Subject: Servomotor for our gantry and feed axes

We build gantry loaders and machine-tool feed axes, some vertical, and need a brushless AC servomotor with a holding brake and a multiturn encoder. We will take 5,000 a year and aim to pay about €900 each.

It must give 4.9 kW at 3,000 rpm, 24 Nm continuously at standstill, and 78 Nm in bursts of up to half a second. Our amplifier has a 600 V DC link and gives 20 A continuously and 65 A peak. With the power off, the motor must hold 30 Nm; we have 24 V, 1 A for release. It must know its position over 4,096 turns after a power cut.

It bolts to a steel machine plate at up to 40 °C, without a fan. Flange IEC 60072 FF215: spigot 180 j6 x 4, four M12 on a 215 mm circle. Shaft end 38 k6 x 80 mm, plain, with an M12 centre thread. A pinion puts 1,500 N across the middle of the shaft end and 450 N along it, towards the motor. Bearings should last 15,000 hours at 3,000 rpm under both. Gearbox oil reaches the shaft exit; the whole must be IP65.

Behind the flange face there is room for 320 mm of length and a 215 mm square, with up to 165 mm above the shaft axis on the connector side. Our cables have M40 power plugs (4 + 2 contacts) and M23 signal plugs (17 contacts), and leave to the rear or to either side, as the machine requires. Mass: 30 kg at most. Our fitters must be able to change the encoder and the shaft seal without opening the rest of the motor.

The motor works that will build it has presses, welding, winding, heat treatment, and general machining and grinding. It buys castings of all common kinds, forgings, extrusions, mouldings, electronics and standard parts from established suppliers.

---

**What the axis asks for**

4.9 kW at 3,000 rpm is about 15.5 Nm. The standstill torque sets the winding and the burst torque sets the joints. I size for 27 Nm at standstill, to keep a margin over 24.

The pinion load acts 40 mm in front of the shaft shoulder. The bearing centres lie 25 and 193 mm behind it, so the front bearing carries 1,500 x 233 / 168 = 2,080 N and the rear one 580 N.

**Short and wide, without a housing**

| Choice | Taken | Alternative | Why it loses |
|---|---|---|---|
| Proportions | 112 mm bore, 76 mm core | 80 mm bore | Torque goes with bore² x length: 76 x (112/80)² = 149 mm of core, 361 mm overall against 320 |
| Body | Bare lamination stack between two shields | 8 mm jacket round it | 208 mm square still fits, but 4 x 200 x 8 x 80 mm³ adds 1.4 kg in aluminium or 3.7 kg in iron, plus a casting and a bored fit to pay for |
| Brake | In front of the rear bearing, partly inside the end winding | Behind the rear bearing | Its 47.5 mm would move the encoder taper from 25 to 73 mm behind the bearing's centre and triple the run-out from shaft tilt |
| Fixed bearing | Rear | Front | With the shaft 50 K warmer than the frame, 122 mm x 12e-6 x 50 = 0.07 mm comes off or onto a 0.4 mm brake gap; from the rear it is 0.03 mm |
| Connectors | Angled, swivelling | Straight | 68 mm above the seat won't take a 48 mm socket, its plug and a cable bend |

The body is 192 mm square. Its corners are stepped in, so that a key reaches the flange bolts.

**Torque within 20 A and 600 V**

There are eight poles and 36 slots, with two layers of coils. Nine turns a coil and twelve coils in series make 108 turns a phase. I estimate 1.56 Nm/A and 95 V per 1,000 rpm warm.

- 27 / 1.56 = 17.3 A. Three 1.18 mm wires in hand have 3.28 mm², so the copper carries 5.3 A/mm².
- At 3,000 rpm the peak of the induced voltage is 95 x 3 x 1.41 = 403 V. Twelve turns would raise it to 537 V and leave little of the link for driving current. Six turns would need 23 A for 24 Nm.
- A phase has 0.18 ohm cold and about 0.25 ohm hot, so the copper loss at 27 Nm is 3 x 17.3² x 0.25 = 224 W. I estimate an 85 K rise on a steel plate, so 125 °C at 40 °C ambient, within class F.

**Smooth running**

With 36 slots and 8 poles, cogging repeats every 5°. Each pole is therefore four magnets in a row, each turned 1.25° from the last. The slots stay straight, which keeps lining and winding simple.

A glass band 0.5 mm thick holds the magnets. At 3,000 rpm each 17 g magnet pulls with 0.017 x 0.0528 x 314² = 89 N. Eight of them put 8 x 89 / 2π = 113 N into 9.5 mm² of band, or 12 MPa; resin-bonded glass tape carries several hundred.

**Keeping the air gap true**

The gap is 1 mm, from the 110 mm band to the 112 mm bore. Steel plates welded to both ends of the stack are turned true to the bore after impregnation. Their 184 H7/g6 registers centre the shields within about 0.05 mm.

Four M8 bolts clamp shields and stack. At 12 Nm each gives about 12 / (0.2 x 0.008) = 7.5 kN. With friction of 0.1, 30 kN x 0.1 x 0.09 m = 270 Nm holds against 78. Two slotted sleeves at each end clock the shields and earth the stack.

**Shaft, bearings and brake**

The C45 shaft bends with 1,500 x 65 = 97.5 Nm at the front bearing, about 16 MPa. Even tripled by the notch of a relief groove, that is 48 MPa against a bending fatigue strength of about 250 MPa. Its size follows from the 38 mm end and the fits.

- Front: 6208, 32.5 kN, free to slide against a wave spring of 90 N, 120 N at most. With about 40 N of rotor weight on top of the 2,080 N, (32,500 / 2,120)³ = 3,600 million turns, or 20,000 h.
- Rear: 6206, 20.3 kN, held by a retainer. It takes up to 450 + 120 = 570 N along the shaft. With about 30 N of rotor weight on top of the 580 N, the equivalent load is 0.56 x 610 + 1.7 x 570 = 1,310 N, which gives 20,600 h. If the shaft points upward, the rotor's 70 N add to the axial load instead: 0.56 x 580 + 1.7 x 640 = 1,410 N, or 16,500 h. A 190 N spring would leave about 13,000 h there. The spring's strip is only 0.6 mm thick, so that 0.3 mm less room adds no more than about 8 N. Whether the front bearing runs quietly on so light a spring is to be tested.

The brake is a bought permanent-magnet unit of 36 Nm, released by 24 V at 0.9 A. Its hub is keyed on a 35 mm seat, and a chosen shim sets the gap. Close to the winding it may get as hot as the bearings, 120 °C. Its neodymium magnet then gives about 11% less flux, and the hold falls with the square: 36 x 0.89² = 28.5 Nm, too little to keep a vertical axis up. The brake must be ordered with 30 Nm guaranteed at 120 °C, which takes 30 / 0.89² = 38 Nm cold; a stronger one may take more room, and its release current has to be checked against 1 A.

**Keeping oil and water out**

A 50 x 80 x 8 fluororubber seal faces the gearbox oil. It runs on a separate hardened sleeve, because the 40 mm bearing has to pass over that stretch of shaft first. The seal goes in from the front, so it can also be changed from there.

Resin 0.2 mm thick seals the sides of the stack, and sealant its two end joints. O-rings, bonded seals under the tie bolts and a gasket close the rest.

**How the pieces are made**

5,000 a year pays for dies. Punching the rotor sheet out of the stator's bore saves a 104 mm disc for every sheet: 8,495 mm² x 76 mm is about 5 kg of steel a motor. The price aim decides that, as well as the bare stack.

| Pieces | Material | Process | What it asks of the shape |
|---|---|---|---|
| Two shields, encoder flange, cover | Aluminium A380 | Die casting, then turning, milling, drilling | Draft, even walls of 3.5 to 4.5 mm, cored holes |
| Stator and rotor laminations, 152 each | M400-50A, 0.5 mm | One progressive die | Rotor sheet smaller than the stator bore |
| Stator end plates | Steel S235 | Blanked, welded on, drilled, turned | Stock for the register |
| Slot liners, separators, wedges, sensor barrier | PET film faced with aramid paper | Die-cut; slot pieces folded hot | Plain U sections |
| Shaft | Steel C45 | Turned, milled, ground | Reliefs beside ground seats |
| Seal sleeve | 100Cr6 | Turned, hardened, ground | Plain ring |
| Balancing plates | Aluminium 5052-H32 | Stamped | Solid rim to drill |
| Bearing retainer | Steel S355 | Stamped, plated | Flat |
| Torque spring | Stainless 301 | Stamped | Flat |
| Cover gasket | NBR | Die-cut | Flat |
| Labels | PET | Die-cut | Flat |

Bearings, brake, encoder, magnets, connectors, seals and fasteners are bought.

**Leads that never cross a joint**

The phase leads end in a socket in the rear shield. It meets a plug on the end winding in the last 9 mm as the shield goes on. The temperature sensor's circuit passes the rear wall through a similar coupler. The encoder harness stays behind that wall.

**Assembly and service**

1. Weld, line, wind and impregnate the stator, turn its end plates, and fit the front shield.
2. Build and balance the rotor with its brake hub on.
3. Wire the open rear shield, put the rotor into it and check the brake gap with a feeler.
4. Lead this unit into the stator on a guide, since the magnets pull hard. Bolt up and press in the shaft seal.
5. Add encoder flange, encoder, gasket and cover.

For an encoder change, only the cover comes off. An M10 x 1 screw, turned in against the slackened centre screw, jacks the taper free.

**Check against the brief**

| Target | Verdict |
|---|---|
| 4.9 kW at 3,000 rpm; 24 Nm at standstill | To be tested; sized for 15.5 and 27 Nm, and the heat estimate needs the steel plate |
| 78 Nm bursts | To be tested, including the core's press fit on the shaft; about 55 A expected |
| 600 V, 20 A, 65 A | Continuous current met by calculation: 17.3 A. To be tested: the peak, about 55 A expected, and the voltage under load, of which 403 V is induced |
| 40 °C, no fan | To be tested |
| Hold 30 Nm; 24 V, 1 A | Met cold by the bought brake's ratings, 36 Nm and 0.9 A. Missed at 120 °C by calculation, 28.5 Nm; its hold when hot is to be tested |
| 4,096 turns | Met by the bought encoder's rating for the number of turns. Not shown: that it counts them without power, and bears the heat beside a bearing at up to 120 °C; the order must ask for both |
| 15,000 h bearing life | Met by calculation: 20,000 h with the shaft level, 16,500 h with it pointing upward. The wave spring's force is to be checked, since more than about 145 N would bring the second below 15,000 h. The grease's life at up to 120 °C is to be tested |
| IP65, oil at the shaft | To be tested |
| Flange, shaft end, plugs | Met as drawn: spigot 180 j6 x 4, four 14 mm holes for M12 on 215 mm; shaft end 38 k6 x 80, plain, with M12 thread; sockets M40 with 4 + 2 contacts and M23 with 17 |
| 320 mm; 215 mm square; 165 mm | Met: 288; 192.2 over the label; 149.5 |
| Cables to rear or either side | Met with both cables leaving the same way: both sockets swivel. A signal plug turned to the power socket's side gets in the way of a power plug turned to the rear; if the buyer needs that pair, one socket must move |
| 30 kg | Met: planned at 24 kg; adding up the pieces gives nearer 26, so the first motor is weighed |
| Encoder and seal change | Met; a new encoder has to be aligned to the rotor's field |
| 5,000 a year | Served by dies and bought units |
| €900 | Not costed; bare stack, shared lamination die and die castings serve it. Dies, bought units and labour have to be priced before release |

These weak spots stay open:

- A brake change means drawing the rotor out. The buyer has yet to be asked whether that will do.
- The inner phase connector is rated 32 A, so it relies on the bursts being short. Its maker must confirm about 55 A for half a second, or a larger one goes in.
- The bearings may reach 120 °C. They are specified with high-temperature grease, whose life there is unproven.
- Only thin resin protects the sides of the stack. The IP65 test has to include stacks that have been heated and cooled repeatedly.

**Vertical axes: hot brake**

The model that follows still has the 36 Nm brake. It holds up release of the motor altogether, since a load could drop.

design.py (build123d, millimetres) builds the pieces and their assembly, and ends with product, the parts list, where each made piece names the folder of its shop programs. Its other words: bodies: what moves as one, the first standing still; joins: how the copies of a body hold; joints: a tree, each at 0 in the pose drawn; after: joints that move first; holds_by: the pair that keeps a setting, or hand, or load; stops: copies that meet at the end of a range; cables: drawn only; order: each copy with the way it comes from, and how far; show: about six seconds of the product at work; stands: false if it is held, hung or bolted down; mounted: what a wall, door or bench holds; bends: pressed aside as the other moves; part_of: the larger machine; yearly: how many are made in a year; spec: the ratings, loads, sizes and flows of such a product; drives: what moves each axis; tools: tool points with their payload. Part 1 of 2:

FILE: design.py
"""Permanent-magnet AC servomotor, frame 100, with holding brake and multiturn encoder.

Pieces are built about their own Z, which is the shaft's axis and points to the rear; their Y is up.
"""

from functools import cache
from math import cos, degrees, hypot, radians, sin, tan

from build123d import *


# ---------------------------------------------------------------- frame
half = 96
front_length = 46
sheet, sheets = 0.5, 152  # laminations; a stack is made up to its length under the press, within half a sheet
stack_length = sheet * sheets
end_plate_t = 2  # a steel plate is welded to each end of the stack
stator_length = stack_length + 2 * end_plate_t
rear_length = 60
stack_at, rear_at = front_length + end_plate_t, front_length + stator_length
neck_at = rear_at + rear_length
cover_at, cover_length = 225, 63
gasket_t, gasket_gap = 1, 0.8
neck_length = cover_at - gasket_gap - neck_at
front_step, stack_step = 64, 66
lobe_r, step_r = 7, 12
lead_in = 0.5
# The shields sit on registers 184 H7/g6. The dipped stator is turned on a mandrel in its bore: both registers, and both faces to 80 +-0.05
register_d, register_bore, register_h, register_play = 184, 176, 2.5, 0.03
register_depth, register_lead = register_h + 0.5, 0.3

# die castings
stock = 0.6
outer_draft, inner_draft, pin_draft, short_draft = 0.8, 1.4, 1.5, 3
shield_wall, floor_r, edge_r = 4.5, 1.5, 3  # wall and floor radius
rib_t, ribs, root_r = 4, 8, 0.8
lead_core = 3.5  # cored lead of a small hole

# tie bolts M8, tightened to 12 Nm on bonded seals, whose steel rings bear on spot faces with 110 MPa
tie_x, tie_y, tie_boss = 86, 55.5, 7.5
tie_d, tie_length, tie_hole, tie_core = 8, 160, 9, 6.8
tie_seat, tie_spot, tie_pocket = 48, 14.2, 14.4
tie_seal = (14, tie_d, 1)
tie_thread_at, tie_thread, tie_drilled = 30, 18.5, 22
ties = [(tie_x, tie_y), (-tie_x, tie_y), (-tie_x, -tie_y), (tie_x, -tie_y)]
# two bolts run in slotted spring sleeves at each end, which bite into shield and end plate: they clock the shield and earth the stack
dowelled = ties[::2]
dowel_d, dowel_length, dowel_depth, dowel_grip = 12, 16, 8, 0.03
spring_pin_wall, spring_pin_slit = 1, 1.5

# ---------------------------------------------------------------- front shield
# flange IEC 60072 FF215, spigot 180 j6
flange_t, flange_corner = 10, 24
rim_seam_at, rim_step = 6, 0.3
front_floor, ear_t, ear_rim, fixing_seat_d = 5.5, 7, 2.3, 20.4  # the ears are cored out from behind, round the bolt seats
spigot_d, spigot_bore, spigot_h = 180, 168, 4
fixing_pcd, fixing_d = 215, 14
recess, hub_face_d = 1.6, 100
hub_face_at = 1  # behind the shaft's shoulder, so that a coupling drawn home runs free
front_hub_d, front_hub_end = 90, 36
front_rib_h, front_rib_knee = 14, 56
bore_clip_at, bore_clip_t, bore_clip_groove = 10.7, 2.5, (83.5, 2.65)  # DIN 472 80

# ---------------------------------------------------------------- bearings and seal
front_bearing, front_bearing_at = (40, 80, 18), 16  # 6208
rear_bearing, rear_bearing_at = (30, 62, 16), 185  # 6206
seal_d, seal_w, seal_at, seal_grip = 50, 8, hub_face_at + 0.5, 0.3  # DIN 3760 A 50 x 80 x 8
garter_r, garter_at, garter_wire = 29, 2.6, 2
wave_d, wave_bore, wave_t, wave_preload = 79.5, 67.5, 0.6, 0.3
retainer_d, retainer_bore, retainer_t, retainer_pcd = 88, 54, 2.5, 74
retainer_angles, retainer_nip = (90, 210, 330), 0.15  # the bearing stands proud of its hub, so that the retainer clamps it

# ---------------------------------------------------------------- rear shield
rear_floor, brake_seat = 56, 55
brake_seat_d, brake_pilot_d, brake_pcd = 100, 55, 84
rear_hub_d = 70
rear_bearing_seat = rear_bearing_at - rear_at
rear_hub_end = rear_bearing_seat + rear_bearing[2] - retainer_nip
lip_d, lip_play, lip_bore, lip_h = 100, 0.1, 94.5, 3
neck_pcd, boss_d, boss_end = 120, 10, 48
diagonals = (45, 135, 225, 315)
pin_angle, pin_d, pin_length, pin_out = 270, 4, 12, 4
pin_seat, pin_hole, pin_depth = pin_d - 0.02, pin_d + 0.2, pin_length - pin_out + 1
lead_angle, lead_hole = 100, 8
earth_xy, earth_face, earth_thread, earth_drilled = (28, 70), 42, 9.5, 12
retainer_thread, retainer_drilled = 9.5, 12
power_xz, pad_r, pad_top = (-31, 22), 24.5, 96.5
power_thread, port_pitch = 25, 1.5

# ---------------------------------------------------------------- encoder flange and cover
cover_half, fold, fold_angle = 78, 52, 28
shoulder_r, fold_r = 8, 10
neck_parting, neck_step = 26, 0.6
neck_wall, neck_floor = 4, 4
hat_d, hat_top, hat_t, hat_hole = 107, 27.5, 3.5, 30
post_pcd, post_d, post_top = 82, 9, 35
neck_ring, neck_groove = (132, 2), (2.8, 1.6)  # O-ring and its groove
cover_screw_xy, cover_boss = (68, 32), 7.5
spacer_d, spacer_bore = 9, 4.3  # washers ISO 7089 M4 in the gasket stop its squeeze at 20 per cent
notch_xy, notch_boss, notch_depth = (67, 30), 6.5, 5
lobe_pocket, lobe_pocket_depth = 10, 31
signal_xz, signal_seat, signal_seat_d, signal_thread = (22, 20), 76.5, 28, 20
signal_pad = (8, 70.5)
cover_wall, cover_draft = 3.5, 1.4
cover_seat, cover_pocket = 8, 8.2  # screw pockets in the rear face
pry_y, pry_w, pry_depth, pry_length = 26, 6, 2, 11
nose_y, nose_w, nose_h, nose_x = 6, 4, 3.5, (70.5, 73.7)  # pilots of the cover

# ---------------------------------------------------------------- stator: 36 slots, two layers, coils over 4 slots
resin_t = 0.2
weld_w, weld_floor, weld_depth = 4, 2, 0.8  # a groove along the middle of each side holds a weld seam
stator_bore, slots, tooth_w = 112, 36, 5
slot_mouth, slot_tip, slot_neck, slot_bottom, slot_r = 2.6, 57, 58, 85, 3.5
slot_pitch = 360 / slots
window = [(33, 90, 2.5), (58, 73, 2.5), (58, 90, 2.5)]
liner_t, liner_play, liner_cuff, wedge_t = 0.25, 0.05, 3, 0.35
cap_leg = 4  # wedge and separator are U caps, whose legs lap the liner
lining = liner_t + liner_play
coil_span, coil_straight, coil_rise, coil_knuckle, coil_split = 4, 4, 18, 6, 72
wire_d = 1.18  # three in hand, nine turns a coil, twelve coils in series a phase
separator_t = liner_t
coil_head = coil_straight + coil_rise + coil_knuckle
coil_r = (slot_neck + wedge_t + liner_play, slot_bottom - lining)
link_ring_t, link_ring_w = 3, 8
sensor_size, sensor_xy = (14, 4, 2.5), (9, 70)
barrier_size, barrier_r, barrier_y = (48, 26), 3, 70

# ---------------------------------------------------------------- rotor: 8 poles of 4 staggered magnets
core_d, core_seat_d, core_grip = 102, 46, 0.08
poles, magnet_rows, magnet_t, magnet_arc, magnet_stagger = 8, 4, 3.5, 38, 1.25
pack_sheets = sheets // magnet_rows  # each row of magnets sits on a pack of its own
pack_length = sheet * pack_sheets
magnet_end_play, magnet_side_play, magnet_rib_h = 0.5, 0.15, 1
magnet_length = pack_length - magnet_end_play
core_pin_d, core_pin_r, core_pin_length = 5, 46, 75  # two spring pins through all packs set their stagger
band_t = 0.5
core_window = [(28, -8.5, 3), (41, -13.5, 4), (41, 13.5, 4), (28, 8.5, 3)]  # the yoke outside them carries 1.5 T
plate_d, plate_t = 108, 8

# ---------------------------------------------------------------- shaft
shaft_d, shaft_end, shaft_chamfer = 38, 80, 1.5  # DIN 748, k6
centre_thread, centre_core, centre_relief, centre_cone = 12, 10.2, 13, 18.1  # DIN 332 DR M12
centre_relief_depth, centre_thread_depth, centre_depth = 9.5, 28, 37
seat_grip, hub_grip = 0.01, 0.04  # bearing seats k5, brake seat r6
collar_d, brake_bore, tail_d = 52, 35, 24
collar_at = front_bearing_at + front_bearing[2]
core_seat_at, core_seat_end = stack_at - plate_t, stack_at + stack_length + plate_t + 1
tail_at, tail_end = 206, 218
relief_w, relief_depth = 2, 0.3
key_w, key_h, key_length, keyway_depth, key_at = 10, 8, 22, 5, 135.5  # DIN 6885 A
keyway_w = key_w - 0.03  # P9
clip_t, clip_groove_w, bearing_clip_d = 1.5, 1.6, 28.6  # DIN 471 30
taper_d, taper, taper_depth = 9.25, 0.1, 12  # encoder taper 1:10
tail_centre, tail_thread, tail_drilled = 10.5, 25, 29
sleeve_grip, sleeve_ramp = 0.04, 1.5

# ---------------------------------------------------------------- brake, from its pole face
pole_at, brake_d, brake_gap = 147, 105, 0.4
brake_back = rear_at + brake_seat - pole_at
brake_window, brake_coil_at, brake_coil_end = (35, 47), 0.5, 16
brake_magnet, brake_magnet_at, brake_magnet_t, brake_bypass = (104, 74), 22, 2, 0.4
brake_flange_at = brake_magnet_at + brake_magnet_t
armature_t, shim_t, hub_length, hub_d, hub_flange_d, hub_stop_d = 7, 0.5, 24, 48, 100, 60
hub_at = core_seat_end + shim_t  # the shim is chosen from two depths, gauged on the open rotor and on the open rear shield
leaf_t, leaf_w, leaf_preload = 0.8, 14, 0.2
rivet_pcd, rivet_d, rivet_head, rivet_tail_d, rivet_room = 80, 4, (8, 1.5), 7, (9, 2.5)
brake_header_angle, brake_header_z, brake_header_size, brake_plug_h = 115, 17, (10, 8, 6), 8

# ---------------------------------------------------------------- encoder, from its flange
spring_t, spring_half, spring_band, spring_r, spring_tab = 0.3, 36, 5.5, 27, 6
encoder_at = neck_at + post_top + spring_t
encoder_d, encoder_length, encoder_pcd, encoder_shaft_d = 58, 42, 42, 16
encoder_block, disc_at, board_at, board_t = 18, 21, 26, 1.6
encoder_screw_at = 245
encoder_shaft_end = 39
back_off_d, back_off_length = 10, 9  # an M10 x 1 screw, turned in against the slackened M5 screw's head, jacks the taper out of the shaft
header_size, header_r = (14, 8, 5), 22

# ---------------------------------------------------------------- connectors, from their seats
power_base_d, power_base_h, power_body_d, power_top, power_axis = 41, 6, 33.5, 48, 33
power_block, power_neck_end, power_collar_end, power_mouth = 19, 30, 41, 48
power_block_w, power_block_from, power_crown_r = 35, 11.5, 6
swivel_seam_w, swivel_seam_depth = 1.2, 0.8
power_barrel_d, power_collar_d, power_mouth_d, power_insert_d, power_insert_at = 31, 37, 40, 28, (22, 33)  # M40 x 1.5
power_pins = {"U": (-8, 3), "V": (0, 9), "W": (8, 3), "PE": (0, -1)}
brake_pins = [(-5.5, -8), (5.5, -8)]
signal_base_d, signal_base_h, signal_body_d, signal_axis, signal_mouth = 26, 5, 23, 24, 42
signal_flats, signal_flats_from = 24, 2
signal_insert_d, signal_insert_at, signal_swivel = 19, (22, 33), -70  # M23 x 1
port_neck, port_bore = 7, 5

# ---------------------------------------------------------------- inner plugs, from the rear shield's stator face
# Two plugs stand on the rear end winding, and run into the funnels of their sockets as the rear shield goes on.
head_z = coil_head - end_plate_t
phase_r, phase_angle, phase_body, phase_nose, phase_key, phase_pitch = 74, 157.5, 17, 12, 3, 5
phase_foot_h, phase_nose_end, phase_socket_z, phase_entry_z = 7, 43, (34, 54), 47
phase_ear_x, phase_ear_t, phase_boss_d, phase_thread, phase_drilled = 14, 2.5, 8, 7, 9
plug_play, plug_gap, funnel = 0.3, 1, 1.5
probe_d, probe_end, probe_foot = 5, 44, (14, 8, 4)
coupler_d, coupler_z, coupler_tower_d, coupler_play = 11, (37, 74), 7, 0.1
signal_plug_d, signal_plug_length, signal_plug_nose = 8, 24, (4.4, 6)

# ---------------------------------------------------------------- labels, left blank
foil_t, foil_r = 0.2, 1.5
rating_size, rating_at = (35, 42), (70, 24.5)
label_size, label_at = (39, 26), (73, 125.5)

clearance = {3: 3.4, 4: 4.5, 5: 5.5}
tap_drill = {3: 2.5, 4: 3.3, 5: 4.2}


# ================================================================ sketches and features
def polar(r, angle):
    return r * cos(radians(angle)), r * sin(radians(angle))


def slope(angle):
    return tan(radians(angle))


def turned(corners, angle):
    c, s = polar(1, angle)
    return [(x * c - y * s, x * s + y * c, *r) for x, y, *r in corners]


def repeated(corners, count):
    return [corner for k in range(count) for corner in turned(corners, k * 360 / count)]


def mirrored(corners):
    """A half outline above the X axis, closed by its image below."""
    return [(x, -y, *r) for x, y, *r in corners] + corners[::-1]


def rounding(before, corner, after):
    """Start, middle and end of the arc that rounds a corner (x, y, radius); the corner alone if it is sharp."""
    point = Vector(corner[:2])
    if len(corner) == 2:
        return [point]
    a, b = ((Vector(other[:2]) - point).normalized() for other in (before, after))
    opening, r = a.get_angle(b) / 2, corner[2]
    return [point + a * (r / slope(opening)), point + (a + b).normalized() * (r / sin(radians(opening)) - r), point + b * (r / slope(opening))]


def outline(corners, plane=Plane.XY):
    """A closed sketch through corners (x, y) or (x, y, radius)."""
    arcs = [rounding(corners[k - 2], corners[k - 1], corners[k]) for k in range(len(corners))]
    with BuildSketch(plane) as sketch:
        with BuildLine():
            for last, arc in zip(arcs[-1:] + arcs, arcs):
                if (arc[0] - last[-1]).length > 1e-6:
                    Line(last[-1], arc[0])
                if len(arc) == 3:
                    ThreePointArc(*arc)
        make_face()
    return sketch.sketch


def section(corners):
    """A half section (radius, z), for a revolve about Z."""
    return outline(corners, Plane.XZ)


def circle(d):
    with BuildSketch() as sketch:
        Circle(d / 2)
    return sketch.sketch


def keyed(length, width, key):
    """A plug's section: a rectangle with one corner cut off, so that it goes in one way only."""
    x, y = length / 2, width / 2
    return outline([(x, -y), (x, y - key), (x - key, y), (-x, y), (-x, -y)])


def drafted(sketch, start, end, angle, end_r=0):
    """The sketch drawn from z = start to z = end, narrowing by the draft angle, with a radius round its far end."""
    way = 1 if end > start else -1
    with BuildPart() as prism:
        extrude(Pos(0, 0, start) * sketch, amount=abs(end - start), dir=(0, 0, way))
        draft(prism.faces() - prism.faces().filter_by(Plane.XY), Plane((0, 0, start), z_dir=(0, 0, way)), angle)
        if end_r:
            fillet(prism.edges().group_by(Axis.Z)[-1 if way > 0 else 0], end_r)
    return prism.part


def drilled(start, end, *steps, point=140):
    """A hole from z = start: steps (d, depth) at its mouth, then the last step's d on to z = end, with the drill's point."""
    way, corners, z = (1 if end > start else -1), [(0, start)], start
    for d, depth in steps[:-1]:
        corners += [(d / 2, z), (d / 2, z := start + way * depth)]
    r = steps[-1] / 2
    with BuildPart() as hole:
        revolve(section([*corners, (r, z), (r, end), (0, end + way * r / slope(point / 2))]), Axis.Z)
    return hole.part


def tube(d, bore, start, end):
    with BuildPart() as ring:
        revolve(section([(bore / 2, start), (d / 2, start), (d / 2, end), (bore / 2, end)]), Axis.Z)
    return ring.part


def bolt_circle(pcd, angles):
    return [polar(pcd / 2, angle) for angle in angles]


def stepped(side, step):
    """The square of the frame with its corners stepped in, so that a key reaches the flange bolts."""
    return repeated([(side, step, lobe_r), (step, step, step_r), (step, side, lobe_r)], 4)


def shield_room(step):
    """Inside of a shield: it follows the wall and passes round the tie-bolt bosses."""
    side, flank = half - shield_wall, step - shield_wall
    quarter = [(side, tie_y - tie_boss, 2.8), (tie_x - tie_boss, tie_y - tie_boss, tie_boss - 0.5), (tie_x - tie_boss, flank, 2.8),
               (flank, flank, step_r + 1), (flank, side, 4)]
    return repeated(quarter + [(-x, y, r) for x, y, r in quarter[::-1]], 2)


def flank_y(x, inset):
    """Where the folded-in corner of the cover, moved in by inset, crosses x."""
    return fold - inset / cos(radians(fold_angle)) - (x - fold) * slope(fold_angle)


def folded_quarter(inset):
    side, middle = cover_half - inset, flank_y(0, inset) / (1 + slope(fold_angle))
    return [(side, flank_y(side, inset), shoulder_r - inset), (middle, middle, fold_r + inset), (flank_y(side, inset), side, shoulder_r - inset)]


def folded(inset=0):
    """Outline of the encoder flange and the cover."""
    return repeated(folded_quarter(inset), 4)


def folded_room(wall, boss_r=cover_boss):
    """Their inside: it passes round one screw boss in each quarter."""
    x, y = cover_screw_xy
    around = [(cover_half - wall, y - boss_r, 3.4), (x - boss_r - 1.5, y - boss_r, boss_r - 1), (x - boss_r + 2.5, flank_y(x - boss_r + 2.5, wall), 3.4)]
    return repeated(around + folded_quarter(wall)[1:], 4)


def rib(corners, root):
    """A radial rib of that side view, drafted away from its root at z = root."""
    tip = max((corner[1] for corner in corners), key=lambda z: abs(z - root))
    with BuildPart() as web:
        extrude(outline([(-rib_t / 2, root), (rib_t / 2, root), (rib_t / 2 - abs(tip - root) * slope(2), tip),
                         (-rib_t / 2 + abs(tip - root) * slope(2), tip)], Plane.YZ), amount=half, dir=(1, 0, 0))
        extrude(section(corners), amount=rib_t, both=True, mode=Mode.INTERSECT)
    return web.part


def cone(d, start, end, angle=pin_draft):
    """A core pin, boss or countersink, d across at z = start and narrowing from there."""
    with BuildPart() as pin:
        revolve(section([(0, start), (d / 2, start), (d / 2 - abs(end - start) * slope(angle), end), (0, end)]), Axis.Z)
    return pin.part


def boss(d, root, top, angle=short_draft, blend=root_r):
    """A round boss, d across at z = root, where it blends into the floor."""
    r, foot, under = d / 2, d / 2 + blend + 0.2, root - (1 if top > root else -1)
    with BuildPart() as pillar:
        revolve(section([(0, under), (foot, under), (foot, root), (r, root, blend), (r - abs(top - root) * slope(angle), top), (0, top)]), Axis.Z)
    return pillar.part


def wave_ring(d, bore, t, low, high, waves=3):
    """A ring of strip that rises and falls between two faces."""
    rise = lambda angle: low + (high - t - low) * (1 - cos(radians(waves * angle))) / 2
    rims = [Edge.make_spline([Vector(*polar(r, a), rise(a)) for a in range(0, 360, 10)], periodic=True) for r in (bore / 2, d / 2)]
    with BuildPart() as ring:
        add(Solid.extrude(Face.make_surface_from_curves(*rims), (0, 0, t)))
    return ring.part


fixings = bolt_circle(fixing_pcd, diagonals)
neck_screws = bolt_circle(neck_pcd, diagonals)
brake_screws = bolt_circle(brake_pcd, diagonals)
retainer_screws = bolt_circle(retainer_pcd, retainer_angles)
cover_screws = repeated([cover_screw_xy], 4)
posts = bolt_circle(post_pcd, (0, 180))
encoder_screws = bolt_circle(encoder_pcd, (90, 270))
pin_xy, lead_xy = bolt_circle(neck_pcd, (pin_angle, lead_angle))
phase_screws = [polar(phase_r + x, phase_angle) for x in (-phase_ear_x, phase_ear_x)]


def register_seat(face, way):
    """The recess in a shield's stator face, at z = face, that centres it on an end plate."""
    r, floor = register_d / 2, face + way * register_depth
    with BuildPart() as seat:
        revolve(section([(0, face), (r + register_lead, face), (r, face + way * register_lead), (r, floor, 0.4), (0, floor)]), Axis.Z)
    return seat.part


def flange_outline(inset=0):
    side, corner = half - inset, half - flange_corner - inset * slope(22.5)
    return outline(repeated([(side, corner, 2), (corner, side, 2)], 4))


def on_top(xz, y):
    """A plane on a connector's seat: Z points up, X to the rear."""
    return Plane((xz[0], y, xz[1]), x_dir=(0, 0, 1), z_dir=(0, 1, 0))


# ================================================================ front shield
front_core_meet = front_hub_end / 2


@cache
def front_shield_casting():
    bore_r, hub_r, top = front_bearing[1] / 2 - 0.35, front_hub_d / 2, front_length + stock
    with BuildPart() as casting:
        # flange and body
        add(drafted(flange_outline(), -stock, rim_seam_at, outer_draft))
        add(drafted(flange_outline(rim_step), -stock, flange_t, outer_draft))
        add(drafted(flange_outline(ear_rim), flange_t, ear_t, short_draft, 0.6), mode=Mode.SUBTRACT)
        with Locations(*fixings):
            add(boss(fixing_seat_d, ear_t, flange_t, blend=0.6))
        add(drafted(outline(stepped(half - rim_step, front_step)), -stock, top, outer_draft))
        add(drafted(outline(shield_room(front_step)), top, front_floor, inner_draft, floor_r), mode=Mode.SUBTRACT)
        add(cone(register_d - 1.4, top, front_length - register_depth + stock / 2, short_draft), mode=Mode.SUBTRACT)
        # spigot rim round a shallow recess, and the hub's face
        rim = -spigot_h - stock
        add(boss(spigot_d + 1.4, -stock, rim, 4))
        revolve(section([(0, rim), (spigot_bore / 2, rim), (spigot_bore / 2 - 0.5, recess, 3), (hub_face_d / 2 + 0.3, recess),
                         (hub_face_d / 2, hub_face_at - stock), (0, hub_face_at - stock)]), Axis.Z, mode=Mode.SUBTRACT)
        # bearing hub and ribs
        add(boss(front_hub_d + 2, front_floor, front_hub_end, 1.8, 2))
        web = rib([(hub_r - 1, front_floor - 1), (half - 3.5, front_floor - 1), (half - 3.5, front_rib_h), (front_rib_knee, front_rib_h, 5),
                   (hub_r - 1, front_hub_end - 5)], front_floor - 1)
        with PolarLocations(0, ribs):
            add(web)
        fillet(casting.edges(Select.NEW), root_r)
        # cored bore and holes
        add(cone(2 * bore_r, -stock, front_core_meet, 2.2), mode=Mode.SUBTRACT)
        add(cone(2 * bore_r, front_hub_end, front_core_meet, 2.2), mode=Mode.SUBTRACT)
        add(cone(front_bearing[1] + 2, front_hub_end, front_hub_end - 2, 45), mode=Mode.SUBTRACT)
        with Locations(*fixings):
            add(cone(fixing_d - 0.5, flange_t, -stock, short_draft), mode=Mode.SUBTRACT)
        with Locations(*ties):
            add(cone(tie_hole + 1.4, top, tie_thread_at, 2), mode=Mode.SUBTRACT)
            add(cone(tie_core - 0.2, tie_thread_at, front_floor - 2, inner_draft), mode=Mode.SUBTRACT)
    return casting.part


def make_front_shield():
    bore_r, groove_r = front_bearing[1] / 2, bore_clip_groove[0] / 2
    groove_end = bore_clip_at + bore_clip_groove[1]
    with BuildPart() as shield:
        add(front_shield_casting())
        split(bisect_by=Plane.XY.offset(front_length), keep=Keep.BOTTOM)
        add(register_seat(front_length, -1), mode=Mode.SUBTRACT)
        # flange face and spigot
        revolve(section([(spigot_bore / 2 - 1, -10), (130, -10), (130, 0), (spigot_d / 2, 0, 0.4), (spigot_d / 2, -spigot_h + lead_in),
                         (spigot_d / 2 - lead_in, -spigot_h), (spigot_bore / 2 - 1, -spigot_h)]), Axis.Z, mode=Mode.SUBTRACT)
        # hub face, and one bore for seal, circlip and bearing
        revolve(section([(0, -1), (hub_face_d / 2 + 1, -1), (hub_face_d / 2 + 1, hub_face_at), (bore_r + lead_in, hub_face_at), (bore_r, hub_face_at + lead_in),
                         (bore_r, bore_clip_at), (groove_r, bore_clip_at), (groove_r, groove_end), (bore_r, groove_end),
                         (bore_r, front_hub_end), (0, front_hub_end)]), Axis.Z, mode=Mode.SUBTRACT)
        with Locations(*fixings):
            add(tube(fixing_d, 0, 0, flange_t), mode=Mode.SUBTRACT)
            add(cone(fixing_d + 2 * lead_in, 0, 1, 45), mode=Mode.SUBTRACT)
        with Locations(*ties):
            add(drilled(tie_thread_at, tie_thread_at - tie_drilled, (tie_d, tie_thread), tie_core, point=118), mode=Mode.SUBTRACT)
        with Locations(*dowelled):
            add(drilled(front_length, front_length - dowel_depth, dowel_d, point=118), mode=Mode.SUBTRACT)
            add(cone(dowel_d + 2 * lead_in, front_length, front_length - 1, 45), mode=Mode.SUBTRACT)
    return shield.part


# ================================================================ rear shield
rear_core_meet = tie_seat / 2


@cache
def rear_shield_casting():
    back, (pad_x, pad_z) = rear_length + stock, power_xz
    hub_top, bore_r = rear_hub_end + stock, rear_bearing[1] / 2
    with BuildPart() as pad:
        extrude(section([(pad_x - pad_r - 0.6, -stock), (pad_x + pad_r + 0.6, -stock), (pad_x + pad_r - 0.2, pad_z + pad_r, pad_r - 0.5),
                         (pad_x - pad_r + 0.2, pad_z + pad_r, pad_r - 0.5)]), amount=2 * half, dir=(0, 1, 0))
        split(bisect_by=Plane((0, pad_top + 1, 0), z_dir=(0, 1, slope(outer_draft))), keep=Keep.BOTTOM)
    with BuildPart() as casting:
        add(drafted(outline(stepped(half, stack_step)), -stock, back, outer_draft, edge_r))
        add(pad.part)
        add(drafted(outline(shield_room(stack_step)), -stock, rear_floor, inner_draft, floor_r), mode=Mode.SUBTRACT)
        # brake seat, ribs and bosses inside
        add(boss(brake_seat_d + 1, rear_floor, brake_seat - stock, 15))
        web = rib([(brake_d / 2 + 2, rear_floor + 1), (half - 3.5, rear_floor + 1), (half - 3.5, boss_end + 1), (brake_d / 2 + 4, boss_end + 1)], rear_floor + 1)
        with PolarLocations(0, ribs):
            add(web)
        fillet(casting.edges(Select.NEW), root_r)
        with Locations(*neck_screws, pin_xy):
            add(boss(boss_d + 1, rear_floor, boss_end))
        with Locations(earth_xy):
            add(boss(boss_d + 2, rear_floor, earth_face))
        with Locations(*phase_screws):
            add(boss(phase_boss_d, rear_floor, boss_end))
        # pilot lip, bearing hub and retainer bosses behind
        add(boss(lip_d + 1.2, back, rear_length + lip_h, 6))
        add(drafted(circle(lip_bore + 0.8), rear_length + lip_h, rear_length, 6, 0.6), mode=Mode.SUBTRACT)
        add(boss(rear_hub_d + 1, rear_length, hub_top, 1.8))
        with Locations(*retainer_screws):
            add(boss(boss_d - 1, rear_length, hub_top, 1.8))
        # cored bore and holes
        add(drafted(circle(2 * bore_r - 0.6), hub_top, rear_bearing_seat + stock, 2.4, root_r), mode=Mode.SUBTRACT)
        add(cone(brake_pilot_d - 0.8, brake_seat - stock, rear_bearing_seat + stock, 4), mode=Mode.SUBTRACT)
        with Locations(*ties):
            add(cone(tie_hole - 0.5, -stock, rear_core_meet), mode=Mode.SUBTRACT)
            add(cone(tie_hole - 0.5, tie_seat + stock, rear_core_meet), mode=Mode.SUBTRACT)
            add(cone(tie_pocket + 2 * (rear_length - tie_seat) * slope(pin_draft), back, tie_seat + stock), mode=Mode.SUBTRACT)
        with Locations(*neck_screws, pin_xy):
            add(cone(lead_core, back, boss_end + 2, 2), mode=Mode.SUBTRACT)
        with Locations(earth_xy):
            add(cone(lead_core, earth_face, earth_face + earth_drilled - 1, 2), mode=Mode.SUBTRACT)
    return casting.part


def make_rear_shield():
    bore_r, pilot_r = rear_bearing[1] / 2, brake_pilot_d / 2
    with BuildPart() as shield:
        add(rear_shield_casting())
        split(bisect_by=Plane.XY, keep=Keep.TOP)
        add(register_seat(0, 1), mode=Mode.SUBTRACT)
        # back face and pilot lip
        lip_r, lip_top = (lip_d - lip_play) / 2, rear_length + lip_h
        revolve(section([(lip_r, rear_length, 0.4), (130, rear_length), (130, lip_top + 1), (lip_r - lead_in - 1, lip_top + 1),
                         (lip_r, lip_top - lead_in)]), Axis.Z, mode=Mode.SUBTRACT)
        # brake seat and pilot, bearing seat, hub face
        revolve(section([(0, brake_seat - 1), (brake_d / 2, brake_seat - 1), (brake_d / 2, brake_seat), (pilot_r + lead_in, brake_seat),
                         (pilot_r, brake_seat + lead_in), (pilot_r, rear_bearing_seat), (bore_r, rear_bearing_seat, 0.4), (bore_r, rear_hub_end - lead_in),
                         (bore_r + lead_in, rear_hub_end), (lip_d / 2, rear_hub_end), (lip_d / 2, rear_hub_end + 1), (0, rear_hub_end + 1)]),
                Axis.Z, mode=Mode.SUBTRACT)
        with Locations(*ties):
            add(tube(tie_hole, 0, 0, tie_seat), mode=Mode.SUBTRACT)
            add(tube(tie_spot, 0, tie_seat, rear_length), mode=Mode.SUBTRACT)
        with Locations(*dowelled):
            add(drilled(0, dowel_depth, dowel_d, point=118), mode=Mode.SUBTRACT)
            add(cone(dowel_d + 2 * lead_in, 0, 1, 45), mode=Mode.SUBTRACT)
        with Locations(earth_xy):
            add(drilled(earth_face, earth_face + earth_drilled, (5, earth_thread), tap_drill[5], point=118), mode=Mode.SUBTRACT)
        with Locations(*phase_screws):
            add(drilled(boss_end, boss_end + phase_drilled, (3, phase_thread), tap_drill[3], point=118), mode=Mode.SUBTRACT)
        with Locations(*retainer_screws):
            add(drilled(rear_hub_end, rear_hub_end - retainer_drilled, (4, retainer_thread), tap_drill[4]), mode=Mode.SUBTRACT)
        for places, d in ((neck_screws, 5), (brake_screws, clearance[5]), ([lead_xy], lead_hole)):
            with Locations(*places):
                add(tube(d, 0, boss_end, rear_length), mode=Mode.SUBTRACT)
        with Locations(pin_xy):
            add(drilled(rear_length, rear_length - pin_depth, pin_seat), mode=Mode.SUBTRACT)
        # seat and thread of the power connector
        split(bisect_by=on_top(power_xz, pad_top), keep=Keep.BOTTOM)
        with Locations(on_top(power_xz, pad_top)):
            add(tube(power_thread, 0, -8, 0), mode=Mode.SUBTRACT)
    return shield.part


# ================================================================ encoder flange
def neck_room():
    """The wall is thickened under the signal connector."""
    room, (pad_x, pad_y) = folded_room(neck_wall), signal_pad
    return room[:4] + [(flank_y(pad_y, neck_wall), pad_y, 4), (pad_x, pad_y, 3), (pad_x - 4, cover_half - neck_wall, 4)] + room[5:]


@cache
def encoder_flange_casting():
    top, hat_r, under = neck_length + stock, hat_d / 2, hat_top - hat_t
    ring_r, (groove_w, groove_depth) = sum(neck_ring) / 2, neck_groove
    with BuildSketch() as notch:
        with Locations(notch_xy):
            Rectangle(20, 20, align=Align.MIN)
        with Locations(cover_screw_xy):
            Circle(notch_boss, mode=Mode.SUBTRACT)
    with BuildPart() as casting:
        add(drafted(outline(folded()), neck_parting, top, cover_draft))
        add(drafted(outline(folded(neck_step)), neck_parting, -stock, 1))
        add(drafted(outline(neck_room()), top, neck_floor, 1.7, floor_r), mode=Mode.SUBTRACT)
        with PolarLocations(0, 4):
            add(drafted(notch.sketch, top, neck_length - notch_depth, 4), mode=Mode.SUBTRACT)
        # hat over the rear bearing, with the posts for the torque spring
        revolve(section([(0, neck_floor), (hat_r + 1.2, neck_floor), (hat_r, neck_floor + 1.2), (hat_r - 0.9, hat_top, 4.5), (0, hat_top)]), Axis.Z)
        add(drafted(circle(lip_d - 0.8), -stock, under, 2.2, floor_r), mode=Mode.SUBTRACT)
        add(cone(hat_hole, hat_top, under, 5), mode=Mode.SUBTRACT)
        with Locations(*posts):
            add(boss(post_d, hat_top, post_top + stock, 3.5))
        # pockets in the lobes, O-ring groove and cored holes
        with Locations(*cover_screws):
            add(drafted(circle(lobe_pocket), -stock, lobe_pocket_depth, 1.7, root_r), mode=Mode.SUBTRACT)
        revolve(section([(ring_r - groove_w / 2 - 0.15, -stock), (ring_r + groove_w / 2 + 0.15, -stock), (ring_r + groove_w / 2 - 0.05, groove_depth, 0.4),
                         (ring_r - groove_w / 2 + 0.05, groove_depth, 0.4)]), Axis.Z, mode=Mode.SUBTRACT)
        for places, d in ((neck_screws, clearance[5]), ([lead_xy], lead_hole)):
            with Locations(*places):
                add(cone(d + 2 * (neck_floor + stock) * slope(short_draft), -stock, neck_floor, short_draft), mode=Mode.SUBTRACT)
    return casting.part


def make_encoder_flange():
    with BuildPart() as flange:
        add(encoder_flange_casting())
        split(bisect_by=Plane.XY, keep=Keep.TOP)
        split(bisect_by=Plane.XY.offset(neck_length), keep=Keep.BOTTOM)
        # pilot bore and dowel hole
        revolve(section([(0, 0), (lip_d / 2 + lead_in, 0), (lip_d / 2, lead_in), (lip_d / 2, neck_floor), (0, neck_floor)]), Axis.Z, mode=Mode.SUBTRACT)
        with Locations(pin_xy):
            add(tube(pin_hole, 0, 0, neck_floor), mode=Mode.SUBTRACT)
        with Locations(*posts):
            add(tube(post_d + 2, 0, post_top, post_top + 1), mode=Mode.SUBTRACT)
            add(tube(3, 0, hat_top - hat_t, post_top), mode=Mode.SUBTRACT)
        with Locations(*cover_screws):
            add(tube(4, 0, lobe_pocket_depth, neck_length), mode=Mode.SUBTRACT)
        # seat and thread of the signal connector
        with Locations(on_top(signal_xz, signal_seat)):
            add(tube(signal_seat_d, 0, 0, 2), mode=Mode.SUBTRACT)
            add(tube(signal_thread, 0, -9, 0), mode=Mode.SUBTRACT)
    return flange.part


# ================================================================ encoder cover
@cache
def encoder_cover_casting():
    floor, (inner, outer) = cover_length - cover_wall, nose_x
    with BuildPart() as nose:
        extrude(section([(inner, -nose_h), (outer - 0.7, -nose_h), (outer + 0.3, -nose_h + 1.5), (outer + 0.4, -stock), (outer + 2, -stock),
                         (outer + 0.5, floor + 1), (inner - 1.6, floor + 1)]), amount=nose_w, both=True)
        extrude(outline([(-nose_w / 2 + 0.8, -nose_h), (nose_w / 2 - 0.8, -nose_h), (nose_w / 2 + 0.6, floor + 1), (-nose_w / 2 - 0.6, floor + 1)], Plane.YZ),
                amount=half, dir=(1, 0, 0), mode=Mode.INTERSECT)
    with BuildPart() as casting:
        add(drafted(outline(folded()), -stock, cover_length, cover_draft, edge_r))
        add(drafted(outline(folded_room(cover_wall)), -stock, floor, cover_draft, floor_r), mode=Mode.SUBTRACT)
        with PolarLocations(0, 4):
            add(Pos(0, nose_y) * nose.part)
        with Locations(*cover_screws):
            add(cone(cover_pocket + 2 * (cover_length - cover_seat) * slope(cover_draft), cover_length, cover_seat, cover_draft), mode=Mode.SUBTRACT)
    return casting.part


def make_encoder_cover():
    with BuildPart() as cover:
        add(encoder_cover_casting())
        # gasket face, round the four pilots
        with BuildSketch(Plane.XY.offset(-nose_h)):
            Rectangle(2 * half, 2 * half)
            with PolarLocations(0, 4):
                with Locations((nose_x[1] - 3, nose_y)):
                    Rectangle(6, 6, mode=Mode.SUBTRACT)
        extrude(amount=nose_h, mode=Mode.SUBTRACT)
        # pry slots
        with BuildSketch():
            with PolarLocations(0, 4):
                with Locations((cover_half - pry_depth + 3, pry_y)):
                    RectangleRounded(6, pry_w, 1.5)  # end-mill corners
        extrude(amount=pry_length, mode=Mode.SUBTRACT)
        with Locations(*cover_screws):
            add(tube(clearance[4], 0, 0, cover_seat), mode=Mode.SUBTRACT)
    return cover.part


gasket_outline, gasket_window, gasket_hole = folded(0.4), folded_room(neck_wall, cover_boss + 0.5), spacer_d - 0.2


def make_cover_gasket():
    with BuildPart() as gasket:
        with BuildSketch():
            add(outline(gasket_outline))
            add(outline(gasket_window), mode=Mode.SUBTRACT)
            with Locations(*cover_screws):
                Circle(gasket_hole / 2, mode=Mode.SUBTRACT)
        extrude(amount=gasket_t)
    return gasket.part


# ================================================================ stator
def slot_side(x, inset=0):
    """Half the width of a slot between parallel teeth."""
    return x * slope(slot_pitch / 2) - (tooth_w / 2 + inset) / cos(radians(slot_pitch / 2))


def grooved(inset=0):
    """Outline of the stator, with its four weld grooves."""
    side = half - inset
    return repeated(mirrored([(side, weld_w / 2), (side - weld_depth, weld_floor / 2)]) + stepped(side, stack_step - inset)[:3], 4)


lamination_outline = grooved(resin_t)
slot_outline = mirrored([(stator_bore / 2 - 1, slot_mouth / 2), (slot_tip, slot_mouth / 2), (slot_neck, slot_side(slot_neck)),
                         (slot_bottom, slot_side(slot_bottom), slot_r)])
stator_windows = [turned(shape, angle) for shape in (window, [(-x, y, r) for x, y, r in window[::-1]]) for angle in (0, 180)]
stack_hole = dowel_d + 0.3


def make_stator_lamination():
    with BuildPart() as lamination:
        with BuildSketch():
            add(outline(lamination_outline))
            Circle(stator_bore / 2, mode=Mode.SUBTRACT)
            with PolarLocations(0, slots):
                add(outline(slot_outline), mode=Mode.SUBTRACT)
            for shape in stator_windows:
                add(outline(shape), mode=Mode.SUBTRACT)
            with Locations(*ties):
                Circle(stack_hole / 2, mode=Mode.SUBTRACT)
        extrude(amount=sheet)
    return lamination.part


def make_stator_end_plate():
    """From the face that lies on the stack."""
    r, top = (register_d - register_play) / 2, end_plate_t + register_h
    with BuildPart() as plate:
        with BuildSketch():
            add(outline(lamination_outline))
            Circle(register_bore / 2, mode=Mode.SUBTRACT)
            with Locations(*ties):
                Circle(dowel_d / 2, mode=Mode.SUBTRACT)
        extrude(amount=end_plate_t)
        revolve(section([(register_bore / 2, end_plate_t), (r, end_plate_t), (r, top - lead_in), (r - lead_in, top), (register_bore / 2, top)]), Axis.Z)
    return plate.part


def make_impregnation():
    """The baked resin. The bolt holes are plugged for the dip, and the end plates are turned bare after it."""
    # it fills slots and winding too; only the skin that seals the stack is drawn
    with BuildPart() as resin:
        with BuildSketch():
            add(outline(grooved()))
            add(outline(lamination_outline), mode=Mode.SUBTRACT)
        extrude(amount=stator_length)
    return resin.part


liner_from, liner_back, liner_r = slot_neck + liner_play, slot_bottom - liner_play, slot_r - liner_play
liner_length = stack_length + 2 * liner_cuff
wedge_at, separator_at = liner_from, coil_split - separator_t / 2
# U sections in a slot: radius of the back, radius of the legs' ends, distance from the teeth, thickness, outer bend radius
liner_section = (liner_back, liner_from, liner_play, liner_t, liner_r)
wedge_section = (wedge_at, wedge_at + cap_leg, lining, wedge_t, 2 * wedge_t)
separator_section = (separator_at, separator_at + cap_leg, lining, separator_t, 2 * separator_t)


def make_slot_channel(back, tips, inset, t, r):
    inside = back + (t if tips > back else -t)
    flank = [(back, slot_side(back, inset), r), (tips, slot_side(tips, inset)), (tips, slot_side(tips, inset + t)), (inside, slot_side(inside, inset + t), r - t)]
    with BuildPart() as channel:
        extrude(outline(mirrored(flank)), amount=liner_length, dir=(0, 0, 1))
    return channel.part


def make_slot_liner():
    return make_slot_channel(*liner_section)


def make_slot_wedge():
    """It caps the upper layer and closes the slot: the way from wire to iron is the length of its legs."""
    return make_slot_channel(*wedge_section)


def make_slot_separator():
    """It caps the lower layer, which may belong to another phase than the upper one."""
    return make_slot_channel(*separator_section)


def make_coil():
    """One side lies in the mouth of a slot, the other in the bottom four slots on."""
    # nine turns of three wires, with the phase paper between the coil ends, drawn as one bundle
    side = lambda x, cap: (x, slot_side(x, lining + cap))
    top, bottom = coil_r
    inner = mirrored([side(top, 2 * wedge_t), side(separator_at, wedge_t)])
    outer = mirrored([side(separator_at + separator_t, 2 * separator_t), side(bottom - 3, separator_t), (bottom, 1.2)])
    span, leg = coil_span * slot_pitch, stack_length / 2 + coil_straight
    knee = leg + coil_rise
    with BuildPart() as knuckle:
        extrude(outline(inner[:1] + outer[1:-1] + inner[-1:], Plane.XY.offset(knee)), amount=coil_knuckle)
        extrude(section([(top, knee), (bottom + 1, knee), (bottom + 1, knee + coil_knuckle, 4), (top, knee + coil_knuckle, 4)]),
                amount=6, both=True, mode=Mode.INTERSECT)
    with BuildPart() as coil:
        for shape, start in ((inner, -span / 2), (outer, span / 2)):
            extrude(outline(turned(shape, start)), amount=leg)
            loft([outline(turned(shape, start * (1 - k / 4)), Plane.XY.offset(leg + coil_rise * k / 4)) for k in range(5)])
        add(knuckle.part)
        mirror(about=Plane.XY)
    return coil.part


def make_coil_links():
    """The sleeved links between the coils, with the star point, laced round the rear end winding."""
    # the three phases and the star point are separate wires, drawn as one ring
    r = hypot(coil_r[1], 1.2)
    with BuildPart() as links:
        revolve(section([(r, 0, 1), (r + link_ring_t, 0, 1.2), (r + link_ring_t, link_ring_w, 1.2), (r, link_ring_w, 1)]), Axis.Z)
    return links.part


def make_temperature_sensor():
    with BuildPart() as sensor:
        with BuildSketch():
            SlotOverall(*sensor_size[:2])
        extrude(amount=sensor_size[2])
        fillet(sensor.edges().group_by(Axis.Z)[-1], 1)
    return sensor.part


def make_sensor_barrier():
    """It lies between the end winding and the sensor's own two sleeves, and reaches at least 8 beyond the sensor all round."""
    with BuildPart() as barrier:
        with BuildSketch():
            RectangleRounded(*barrier_size, barrier_r)
        extrude(amount=wedge_t)
    return barrier.part


# ================================================================ rotor
bearing_clip_at = rear_bearing_at + rear_bearing[2]
# seats: diameter, from, to
shaft_seats = [(shaft_d + seat_grip, -shaft_end, 0), (front_bearing[0] + seat_grip, 0, collar_at), (collar_d, collar_at, core_seat_at),
               (core_seat_d, core_seat_at, core_seat_end), (brake_bore + hub_grip, core_seat_end, rear_bearing_at),
               (rear_bearing[0] + seat_grip, rear_bearing_at, tail_at), (tail_d, tail_at, tail_end)]
# grooves: diameter, from, width
shaft_grooves = [(shaft_d - 2 * relief_depth, -relief_w, relief_w), (front_bearing[0] - 2 * relief_depth, collar_at - relief_w, relief_w),
                 (core_seat_d - 2 * relief_depth, core_seat_at, relief_w), (brake_bore - 2 * relief_depth, core_seat_end, relief_w),
                 (rear_bearing[0] - 2 * relief_depth, rear_bearing_at, relief_w), (bearing_clip_d, bearing_clip_at, clip_groove_w)]


def shaft_profile():
    """The seats as (radius, z), each with a lead-in on the end that faces away from the collar."""
    corners = []
    for d, start, end in shaft_seats:
        r, c = d / 2, shaft_chamfer if start == -shaft_end else lead_in
        corners += [(r - c, start), (r, start + c)] if start <= collar_at else [(r, start)]
        corners += [(r, end - c), (r - c, end)] if end > collar_at else [(r, end)]
    return corners


def make_shaft():
    front, cone_depth = -shaft_end, (centre_cone - centre_relief) / 2 / slope(30)
    with BuildPart() as shaft:
        revolve(section([(0, front), *shaft_profile(), (0, tail_end)]), Axis.Z)
        for d, start, width in shaft_grooves:
            add(tube(d + 3, d, start, start + width), mode=Mode.SUBTRACT)
        # centre hole
        add(drilled(front, front + centre_depth, (centre_thread, centre_thread_depth), centre_core), mode=Mode.SUBTRACT)
        add(drilled(front, front + centre_relief_depth, centre_relief), mode=Mode.SUBTRACT)
        add(cone(centre_cone, front, front + cone_depth, 30), mode=Mode.SUBTRACT)
        # taper and draw thread for the encoder
        revolve(section([(0, tail_end), (taper_d / 2, tail_end), ((taper_d - taper * taper_depth) / 2, tail_end - taper_depth), (0, tail_end - taper_depth)]),
                Axis.Z, mode=Mode.SUBTRACT)
        add(cone(tail_centre, tail_end, tail_end - 2, 30), mode=Mode.SUBTRACT)
        add(drilled(tail_end, tail_end - tail_drilled, (5, tail_thread), tap_drill[5]), mode=Mode.SUBTRACT)
        # keyway for the brake hub
        with BuildSketch(on_top((0, key_at + key_length / 2), brake_bore / 2 - keyway_depth)):
            SlotOverall(key_length, keyway_w)
        extrude(amount=key_h, mode=Mode.SUBTRACT)
    return shaft.part


sleeve_bore = front_bearing[0] + seat_grip - sleeve_grip


def make_seal_sleeve():
    r, bore, end = seal_d / 2, sleeve_bore / 2, front_bearing_at
    with BuildPart() as sleeve:
        revolve(section([(bore + lead_in, 0), (r - lead_in, 0), (r, sleeve_ramp), (r, end - lead_in), (r - lead_in, end), (bore + lead_in, end),
                         (bore, end - lead_in), (bore, lead_in)]), Axis.Z)
    return sleeve.part


core_bore, pole_pitch = core_seat_d - core_grip, 360 / poles
staggers = [(row - (magnet_rows - 1) / 2) * magnet_stagger for row in range(magnet_rows)]
# each pack goes onto the two pins by another pair of holes, which turns it by its row's stagger
core_pin_holes = bolt_circle(2 * core_pin_r, [pole * pole_pitch - staggers[pole % magnet_rows] for pole in range(poles)])
pack_turns = [stagger - row * pole_pitch for row, stagger in enumerate(staggers)]


def core_outline():
    """An arc for each magnet, between two ribs that place it."""
    r, edge = core_d / 2, magnet_arc / 2 + degrees(magnet_side_play / (core_d / 2))
    return repeated([polar(r + magnet_rib_h, -edge), polar(r, -edge), (r / cos(radians(edge)), 0, r), polar(r, edge), polar(r + magnet_rib_h, edge)], poles)


def make_rotor_lamination():
    with BuildPart() as lamination:
        with BuildSketch():
            add(outline(core_outline()))
            Circle(core_bore / 2, mode=Mode.SUBTRACT)
            with PolarLocations(0, poles):
                add(outline(core_window), mode=Mode.SUBTRACT)
            with Locations(*core_pin_holes):
                Circle(core_pin_d / 2, mode=Mode.SUBTRACT)
        extrude(amount=sheet)
    return lamination.part


def make_balancing_plate():
    """Solid stock for balancing the finished rotor, brake hub and all: its rim lies free, and is drilled towards the axis."""
    # A hole of 5.5 x 20 takes off 56 g mm, and ten at 12 deg 460, where key, magnets and run-out leave up to 160 a plane and G2.5 allows 30.
    # The holes differ from rotor to rotor and aren't drawn
    with BuildPart() as plate:
        with BuildSketch():
            Circle(plate_d / 2)
            Circle(core_bore / 2, mode=Mode.SUBTRACT)
        extrude(amount=plate_t)
    return plate.part


def make_magnet():
    r = core_d / 2
    with BuildPart() as magnet:
        revolve(section([(r, 0), (r + magnet_t, 0), (r + magnet_t, magnet_length), (r, magnet_length)]), Axis.Z, magnet_arc)
    return magnet.part


def make_rotor_band():
    return tube(core_d + 2 * (magnet_t + band_t), core_d + 2 * magnet_t, 0, stack_length)


# ================================================================ bearing parts
def make_bearing_retainer():
    with BuildPart() as retainer:
        with BuildSketch():
            Circle(retainer_d / 2)
            Circle(retainer_bore / 2, mode=Mode.SUBTRACT)
            with Locations(*retainer_screws):
                Circle(clearance[4] / 2, mode=Mode.SUBTRACT)
        extrude(amount=retainer_t)
    return retainer.part


def race(bore, d, w):
    """Pitch radius, ball radius, and the shoulder radii of the inner and the outer ring."""
    pitch, ball = (bore + d) / 4, 0.15 * (d - bore)
    return pitch, ball, pitch - 0.62 * ball, pitch + 0.62 * ball


def make_inner_ring(bore, d, w):
    pitch, ball, shoulder, _ = race(bore, d, w)
    with BuildPart() as ring:
        revolve(section([(bore / 2, 0, 1), (shoulder, 0), (shoulder, w), (bore / 2, w, 1)]), Axis.Z)
        with Locations((0, 0, w / 2)):
            Torus(pitch, ball + 0.03, mode=Mode.SUBTRACT)
    return ring.part


def make_outer_ring(bore, d, w):
    pitch, ball, inner, shoulder = race(bore, d, w)
    with BuildPart() as ring:
        revolve(section([(shoulder, 0), (d / 2, 0, 1), (d / 2, w, 1), (shoulder, w)]), Axis.Z)
        with Locations((0, 0, w / 2)):
            Torus(pitch, ball + 0.03, mode=Mode.SUBTRACT)
        # shields
        with Locations((0, 0, 0.6), (0, 0, w - 1.4)):
            add(tube(2 * shoulder, 2 * inner + 0.1, 0, 0.8))
    return ring.part


def make_balls(bore, d, w):
    pitch, ball, _, _ = race(bore, d, w)
    with BuildPart() as balls:
        add(tube(2 * pitch + 4, 2 * pitch - 4, w / 2 - 1, w / 2 + 1))
        with Locations((0, 0, w / 2)):
            with PolarLocations(pitch, 9):
                Sphere(ball)
    return balls.part


def make_shaft_seal():
    r, lip = (front_bearing[1] + seal_grip) / 2, seal_d / 2
    with BuildPart() as seal:
        revolve(section([(r - 2, 0), (r, 0), (r, seal_w - 1), (r - 0.4, seal_w), (lip + 1.5, seal_w), (lip + 1.2, 4.5), (lip - 0.2, 2.8), (lip + 1, 1), (lip + 3.4, 1),
                         (lip + 3.4, seal_w - 1.5, 1.5), (r - 2, seal_w - 1.5, 1.5)]), Axis.Z)
        with Locations((0, 0, garter_at)):
            Torus(garter_r, garter_wire / 2, mode=Mode.SUBTRACT)
    return seal.part


def make_ring(mean_d, cord):
    with BuildPart() as ring:
        Torus(mean_d / 2, cord / 2)
    return ring.part

def make_circlip(groove_d, width, t):
    """DIN 471 on a shaft (width > 0) or DIN 472 in a bore (width < 0), with two eyes beside its gap."""
    # of even width all round
    r, eye = groove_d / 2, abs(width) * 0.6
    with BuildPart() as clip:
        with BuildSketch():
            Circle(max(r, r + width))
            Circle(min(r, r + width), mode=Mode.SUBTRACT)
            eyes = [polar(r + 0.85 * width, angle) for angle in (-105, -75)]
            with Locations(*eyes):
                Circle(eye)
            Polygon((0, 0), polar(2 * r, -100), polar(2 * r, -80), align=None, mode=Mode.SUBTRACT)
            with Locations(*eyes):
                Circle(eye * 0.4, mode=Mode.SUBTRACT)
        extrude(amount=t)
    return clip.part


# ================================================================ brake
hub_from, hub_face = hub_at - pole_at, -armature_t - leaf_t - brake_gap - leaf_preload
hub_rivets, armature_rivets = bolt_circle(rivet_pcd, (0, 120, 240)), bolt_circle(rivet_pcd, (60, 180, 300))
rivet_grip = hub_face - hub_from


def make_brake_body():
    """The inner pole, with the flange behind the magnet. No steel joins it to the outer pole."""
    r, inner, bore, pilot = brake_d / 2, brake_window[0], hub_d / 2 + 1, brake_pilot_d / 2 - 0.02
    with BuildPart() as body:
        revolve(section([(bore, 0), (inner, 0), (inner, brake_flange_at), (r, brake_flange_at), (r, brake_back - 2.5), (brake_seat_d / 2, brake_back),
                         (pilot, brake_back), (pilot, brake_back + 1.5), (pilot - lead_in, brake_back + 2), (bore, brake_back + 2)]), Axis.Z)
        with Locations(*brake_screws):
            add(tube(5, 0, brake_flange_at, brake_back), mode=Mode.SUBTRACT)
    return body.part


def make_brake_outer_pole():
    """The axially magnetised ring lies between its back and the body's flange; the narrow gap at its bore takes the flux while the coil is on."""
    r, outer, bore = brake_d / 2, brake_window[1], brake_window[0] + brake_bypass
    with BuildPart() as pole:
        revolve(section([(outer, 0), (r, 0), (r, brake_magnet_at), (bore, brake_magnet_at), (bore, brake_coil_end), (outer, brake_coil_end)]), Axis.Z)
    return pole.part


def make_brake_header():
    """On the outer pole; Z points away from the axis."""
    w, length, h = brake_header_size
    with BuildPart() as header:
        Box(length, w, h, align=(Align.CENTER, Align.CENTER, Align.MIN))
        with BuildSketch(Plane.XY.offset(h)):
            add(keyed(length - 2, w - 2, 1.5))
        extrude(amount=1 - h, mode=Mode.SUBTRACT)
    return header.part


def make_brake_plug():
    w, length, h = brake_header_size
    with BuildPart() as plug:
        with BuildSketch():
            RectangleRounded(length, w, 1)
        extrude(amount=brake_plug_h)
        extrude(keyed(length - 2, w - 2, 1.5), amount=h - 1.5, dir=(0, 0, -1))
    return plug.part


def make_brake_rivet():
    """From under its head: through the flat spring, to a countersunk tail."""
    r, (head_d, head_h), end, tail = rivet_d / 2, rivet_head, -leaf_t - rivet_grip, rivet_tail_d / 2
    with BuildPart() as rivet:
        revolve(section([(0, end), (tail, end), (r, end + tail - r), (r, 0), (head_d / 2, 0), (head_d / 2, head_h, 1), (0, head_h)]), Axis.Z)
    return rivet.part


def make_brake_hub():
    bore, stop, end = brake_bore / 2, -armature_t - brake_gap, hub_from + hub_length
    with BuildPart() as hub:
        revolve(section([(bore + lead_in, hub_from), (hub_flange_d / 2, hub_from), (hub_flange_d / 2, hub_face), (hub_stop_d / 2, hub_face), (hub_stop_d / 2, stop),
                         (hub_d / 2, stop), (hub_d / 2, end - lead_in), (hub_d / 2 - lead_in, end), (bore, end), (bore, hub_from + lead_in)]), Axis.Z)
        with Locations(*hub_rivets):
            add(tube(rivet_d, 0, hub_from, hub_face), mode=Mode.SUBTRACT)
            add(cone(rivet_tail_d, hub_from, hub_from + 2, 45), mode=Mode.SUBTRACT)
        # room for the heads of the armature's rivets
        with Locations(*armature_rivets):
            add(tube(rivet_room[0], 0, hub_from, hub_face), mode=Mode.SUBTRACT)
        with BuildSketch(Plane.XY.offset(hub_from)):
            Rectangle(key_w, brake_bore / 2 + 3.3, align=(Align.CENTER, Align.MIN))
        extrude(amount=hub_length, mode=Mode.SUBTRACT)
    return hub.part


def make_brake_spring():
    """A ring that is flat when free, riveted in turn to hub and armature. It carries the torque without play, and pulls the armature off the poles."""
    # drawn as the magnet holds it: bent by 0.6, with 135 N; released, it is still bent by 0.2 and holds the armature on its stop with 45 N
    with BuildPart() as spring:
        add(wave_ring(rivet_pcd + leaf_w, rivet_pcd - leaf_w, leaf_t, hub_face, -armature_t))
        with Locations(*hub_rivets, *armature_rivets):
            add(tube(rivet_d, 0, hub_from, 0), mode=Mode.SUBTRACT)
    return spring.part


def make_brake_armature():
    tail_at = rivet_grip - armature_t
    with BuildPart() as armature:
        add(tube(brake_d, hub_d + 0.1, -armature_t, 0))
        with Locations(*armature_rivets):
            add(tube(rivet_d, 0, -armature_t, 0), mode=Mode.SUBTRACT)
            add(tube(rivet_tail_d, 0, tail_at, 0), mode=Mode.SUBTRACT)
            add(cone(rivet_tail_d, tail_at, tail_at - 2, 45), mode=Mode.SUBTRACT)
        # room for the heads of the hub's rivets
        with Locations(*hub_rivets):
            add(tube(rivet_room[0], 0, -armature_t, rivet_room[1] - armature_t), mode=Mode.SUBTRACT)
    return armature.part


def make_key():
    with BuildPart() as key:
        with BuildSketch():
            SlotOverall(key_length, key_w)
        extrude(amount=key_h)
        chamfer(key.edges().group_by(Axis.Z)[-1], 0.4)
    return key.part


# ================================================================ encoder
spring_outline = repeated([(spring_half, -spring_tab, 2), (post_pcd / 2 + 6, -spring_tab, 4), (post_pcd / 2 + 6, spring_tab, 4), (spring_half, spring_tab, 2),
                           (spring_half, spring_half, spring_r), (-spring_half, spring_half, spring_r)], 2)
spring_inner = spring_half - spring_band
spring_window = repeated([(spring_inner, spring_inner, spring_r - spring_band), (spring_tab, spring_inner, 2), (spring_tab, encoder_pcd / 2 - 5, 4),
                          (-spring_tab, encoder_pcd / 2 - 5, 4), (-spring_tab, spring_inner, 2), (-spring_inner, spring_inner, spring_r - spring_band)], 2)
header_at = board_at + board_t
plug_z = header_at + header_size[2] / 2
plug_end = encoder_d / 2 + 6


def make_torque_spring():
    with BuildPart() as spring:
        with BuildSketch():
            add(outline(spring_outline))
            add(outline(spring_window), mode=Mode.SUBTRACT)
            with Locations(*posts, *encoder_screws):
                Circle(clearance[3] / 2, mode=Mode.SUBTRACT)
        extrude(amount=spring_t)
    return spring.part


def make_encoder_case():
    r, bore = encoder_d / 2, encoder_shaft_d / 2 + 0.03
    with BuildPart() as case:
        revolve(section([(bore, 0), (r, 0), (r, encoder_length, 2), (5.5, encoder_length), (5.5, encoder_length - 1.5), (r - 1.5, encoder_length - 1.5),
                         (r - 1.5, board_at), (r - 3, board_at), (r - 3, encoder_block), (bore, encoder_block)]), Axis.Z)
        with Locations(*encoder_screws):
            add(drilled(0, 9, (3, 7), tap_drill[3]), mode=Mode.SUBTRACT)
        with Locations((0, r - 1.5, plug_z)):
            Box(header_size[0], 5, header_size[2], mode=Mode.SUBTRACT)
    return case.part
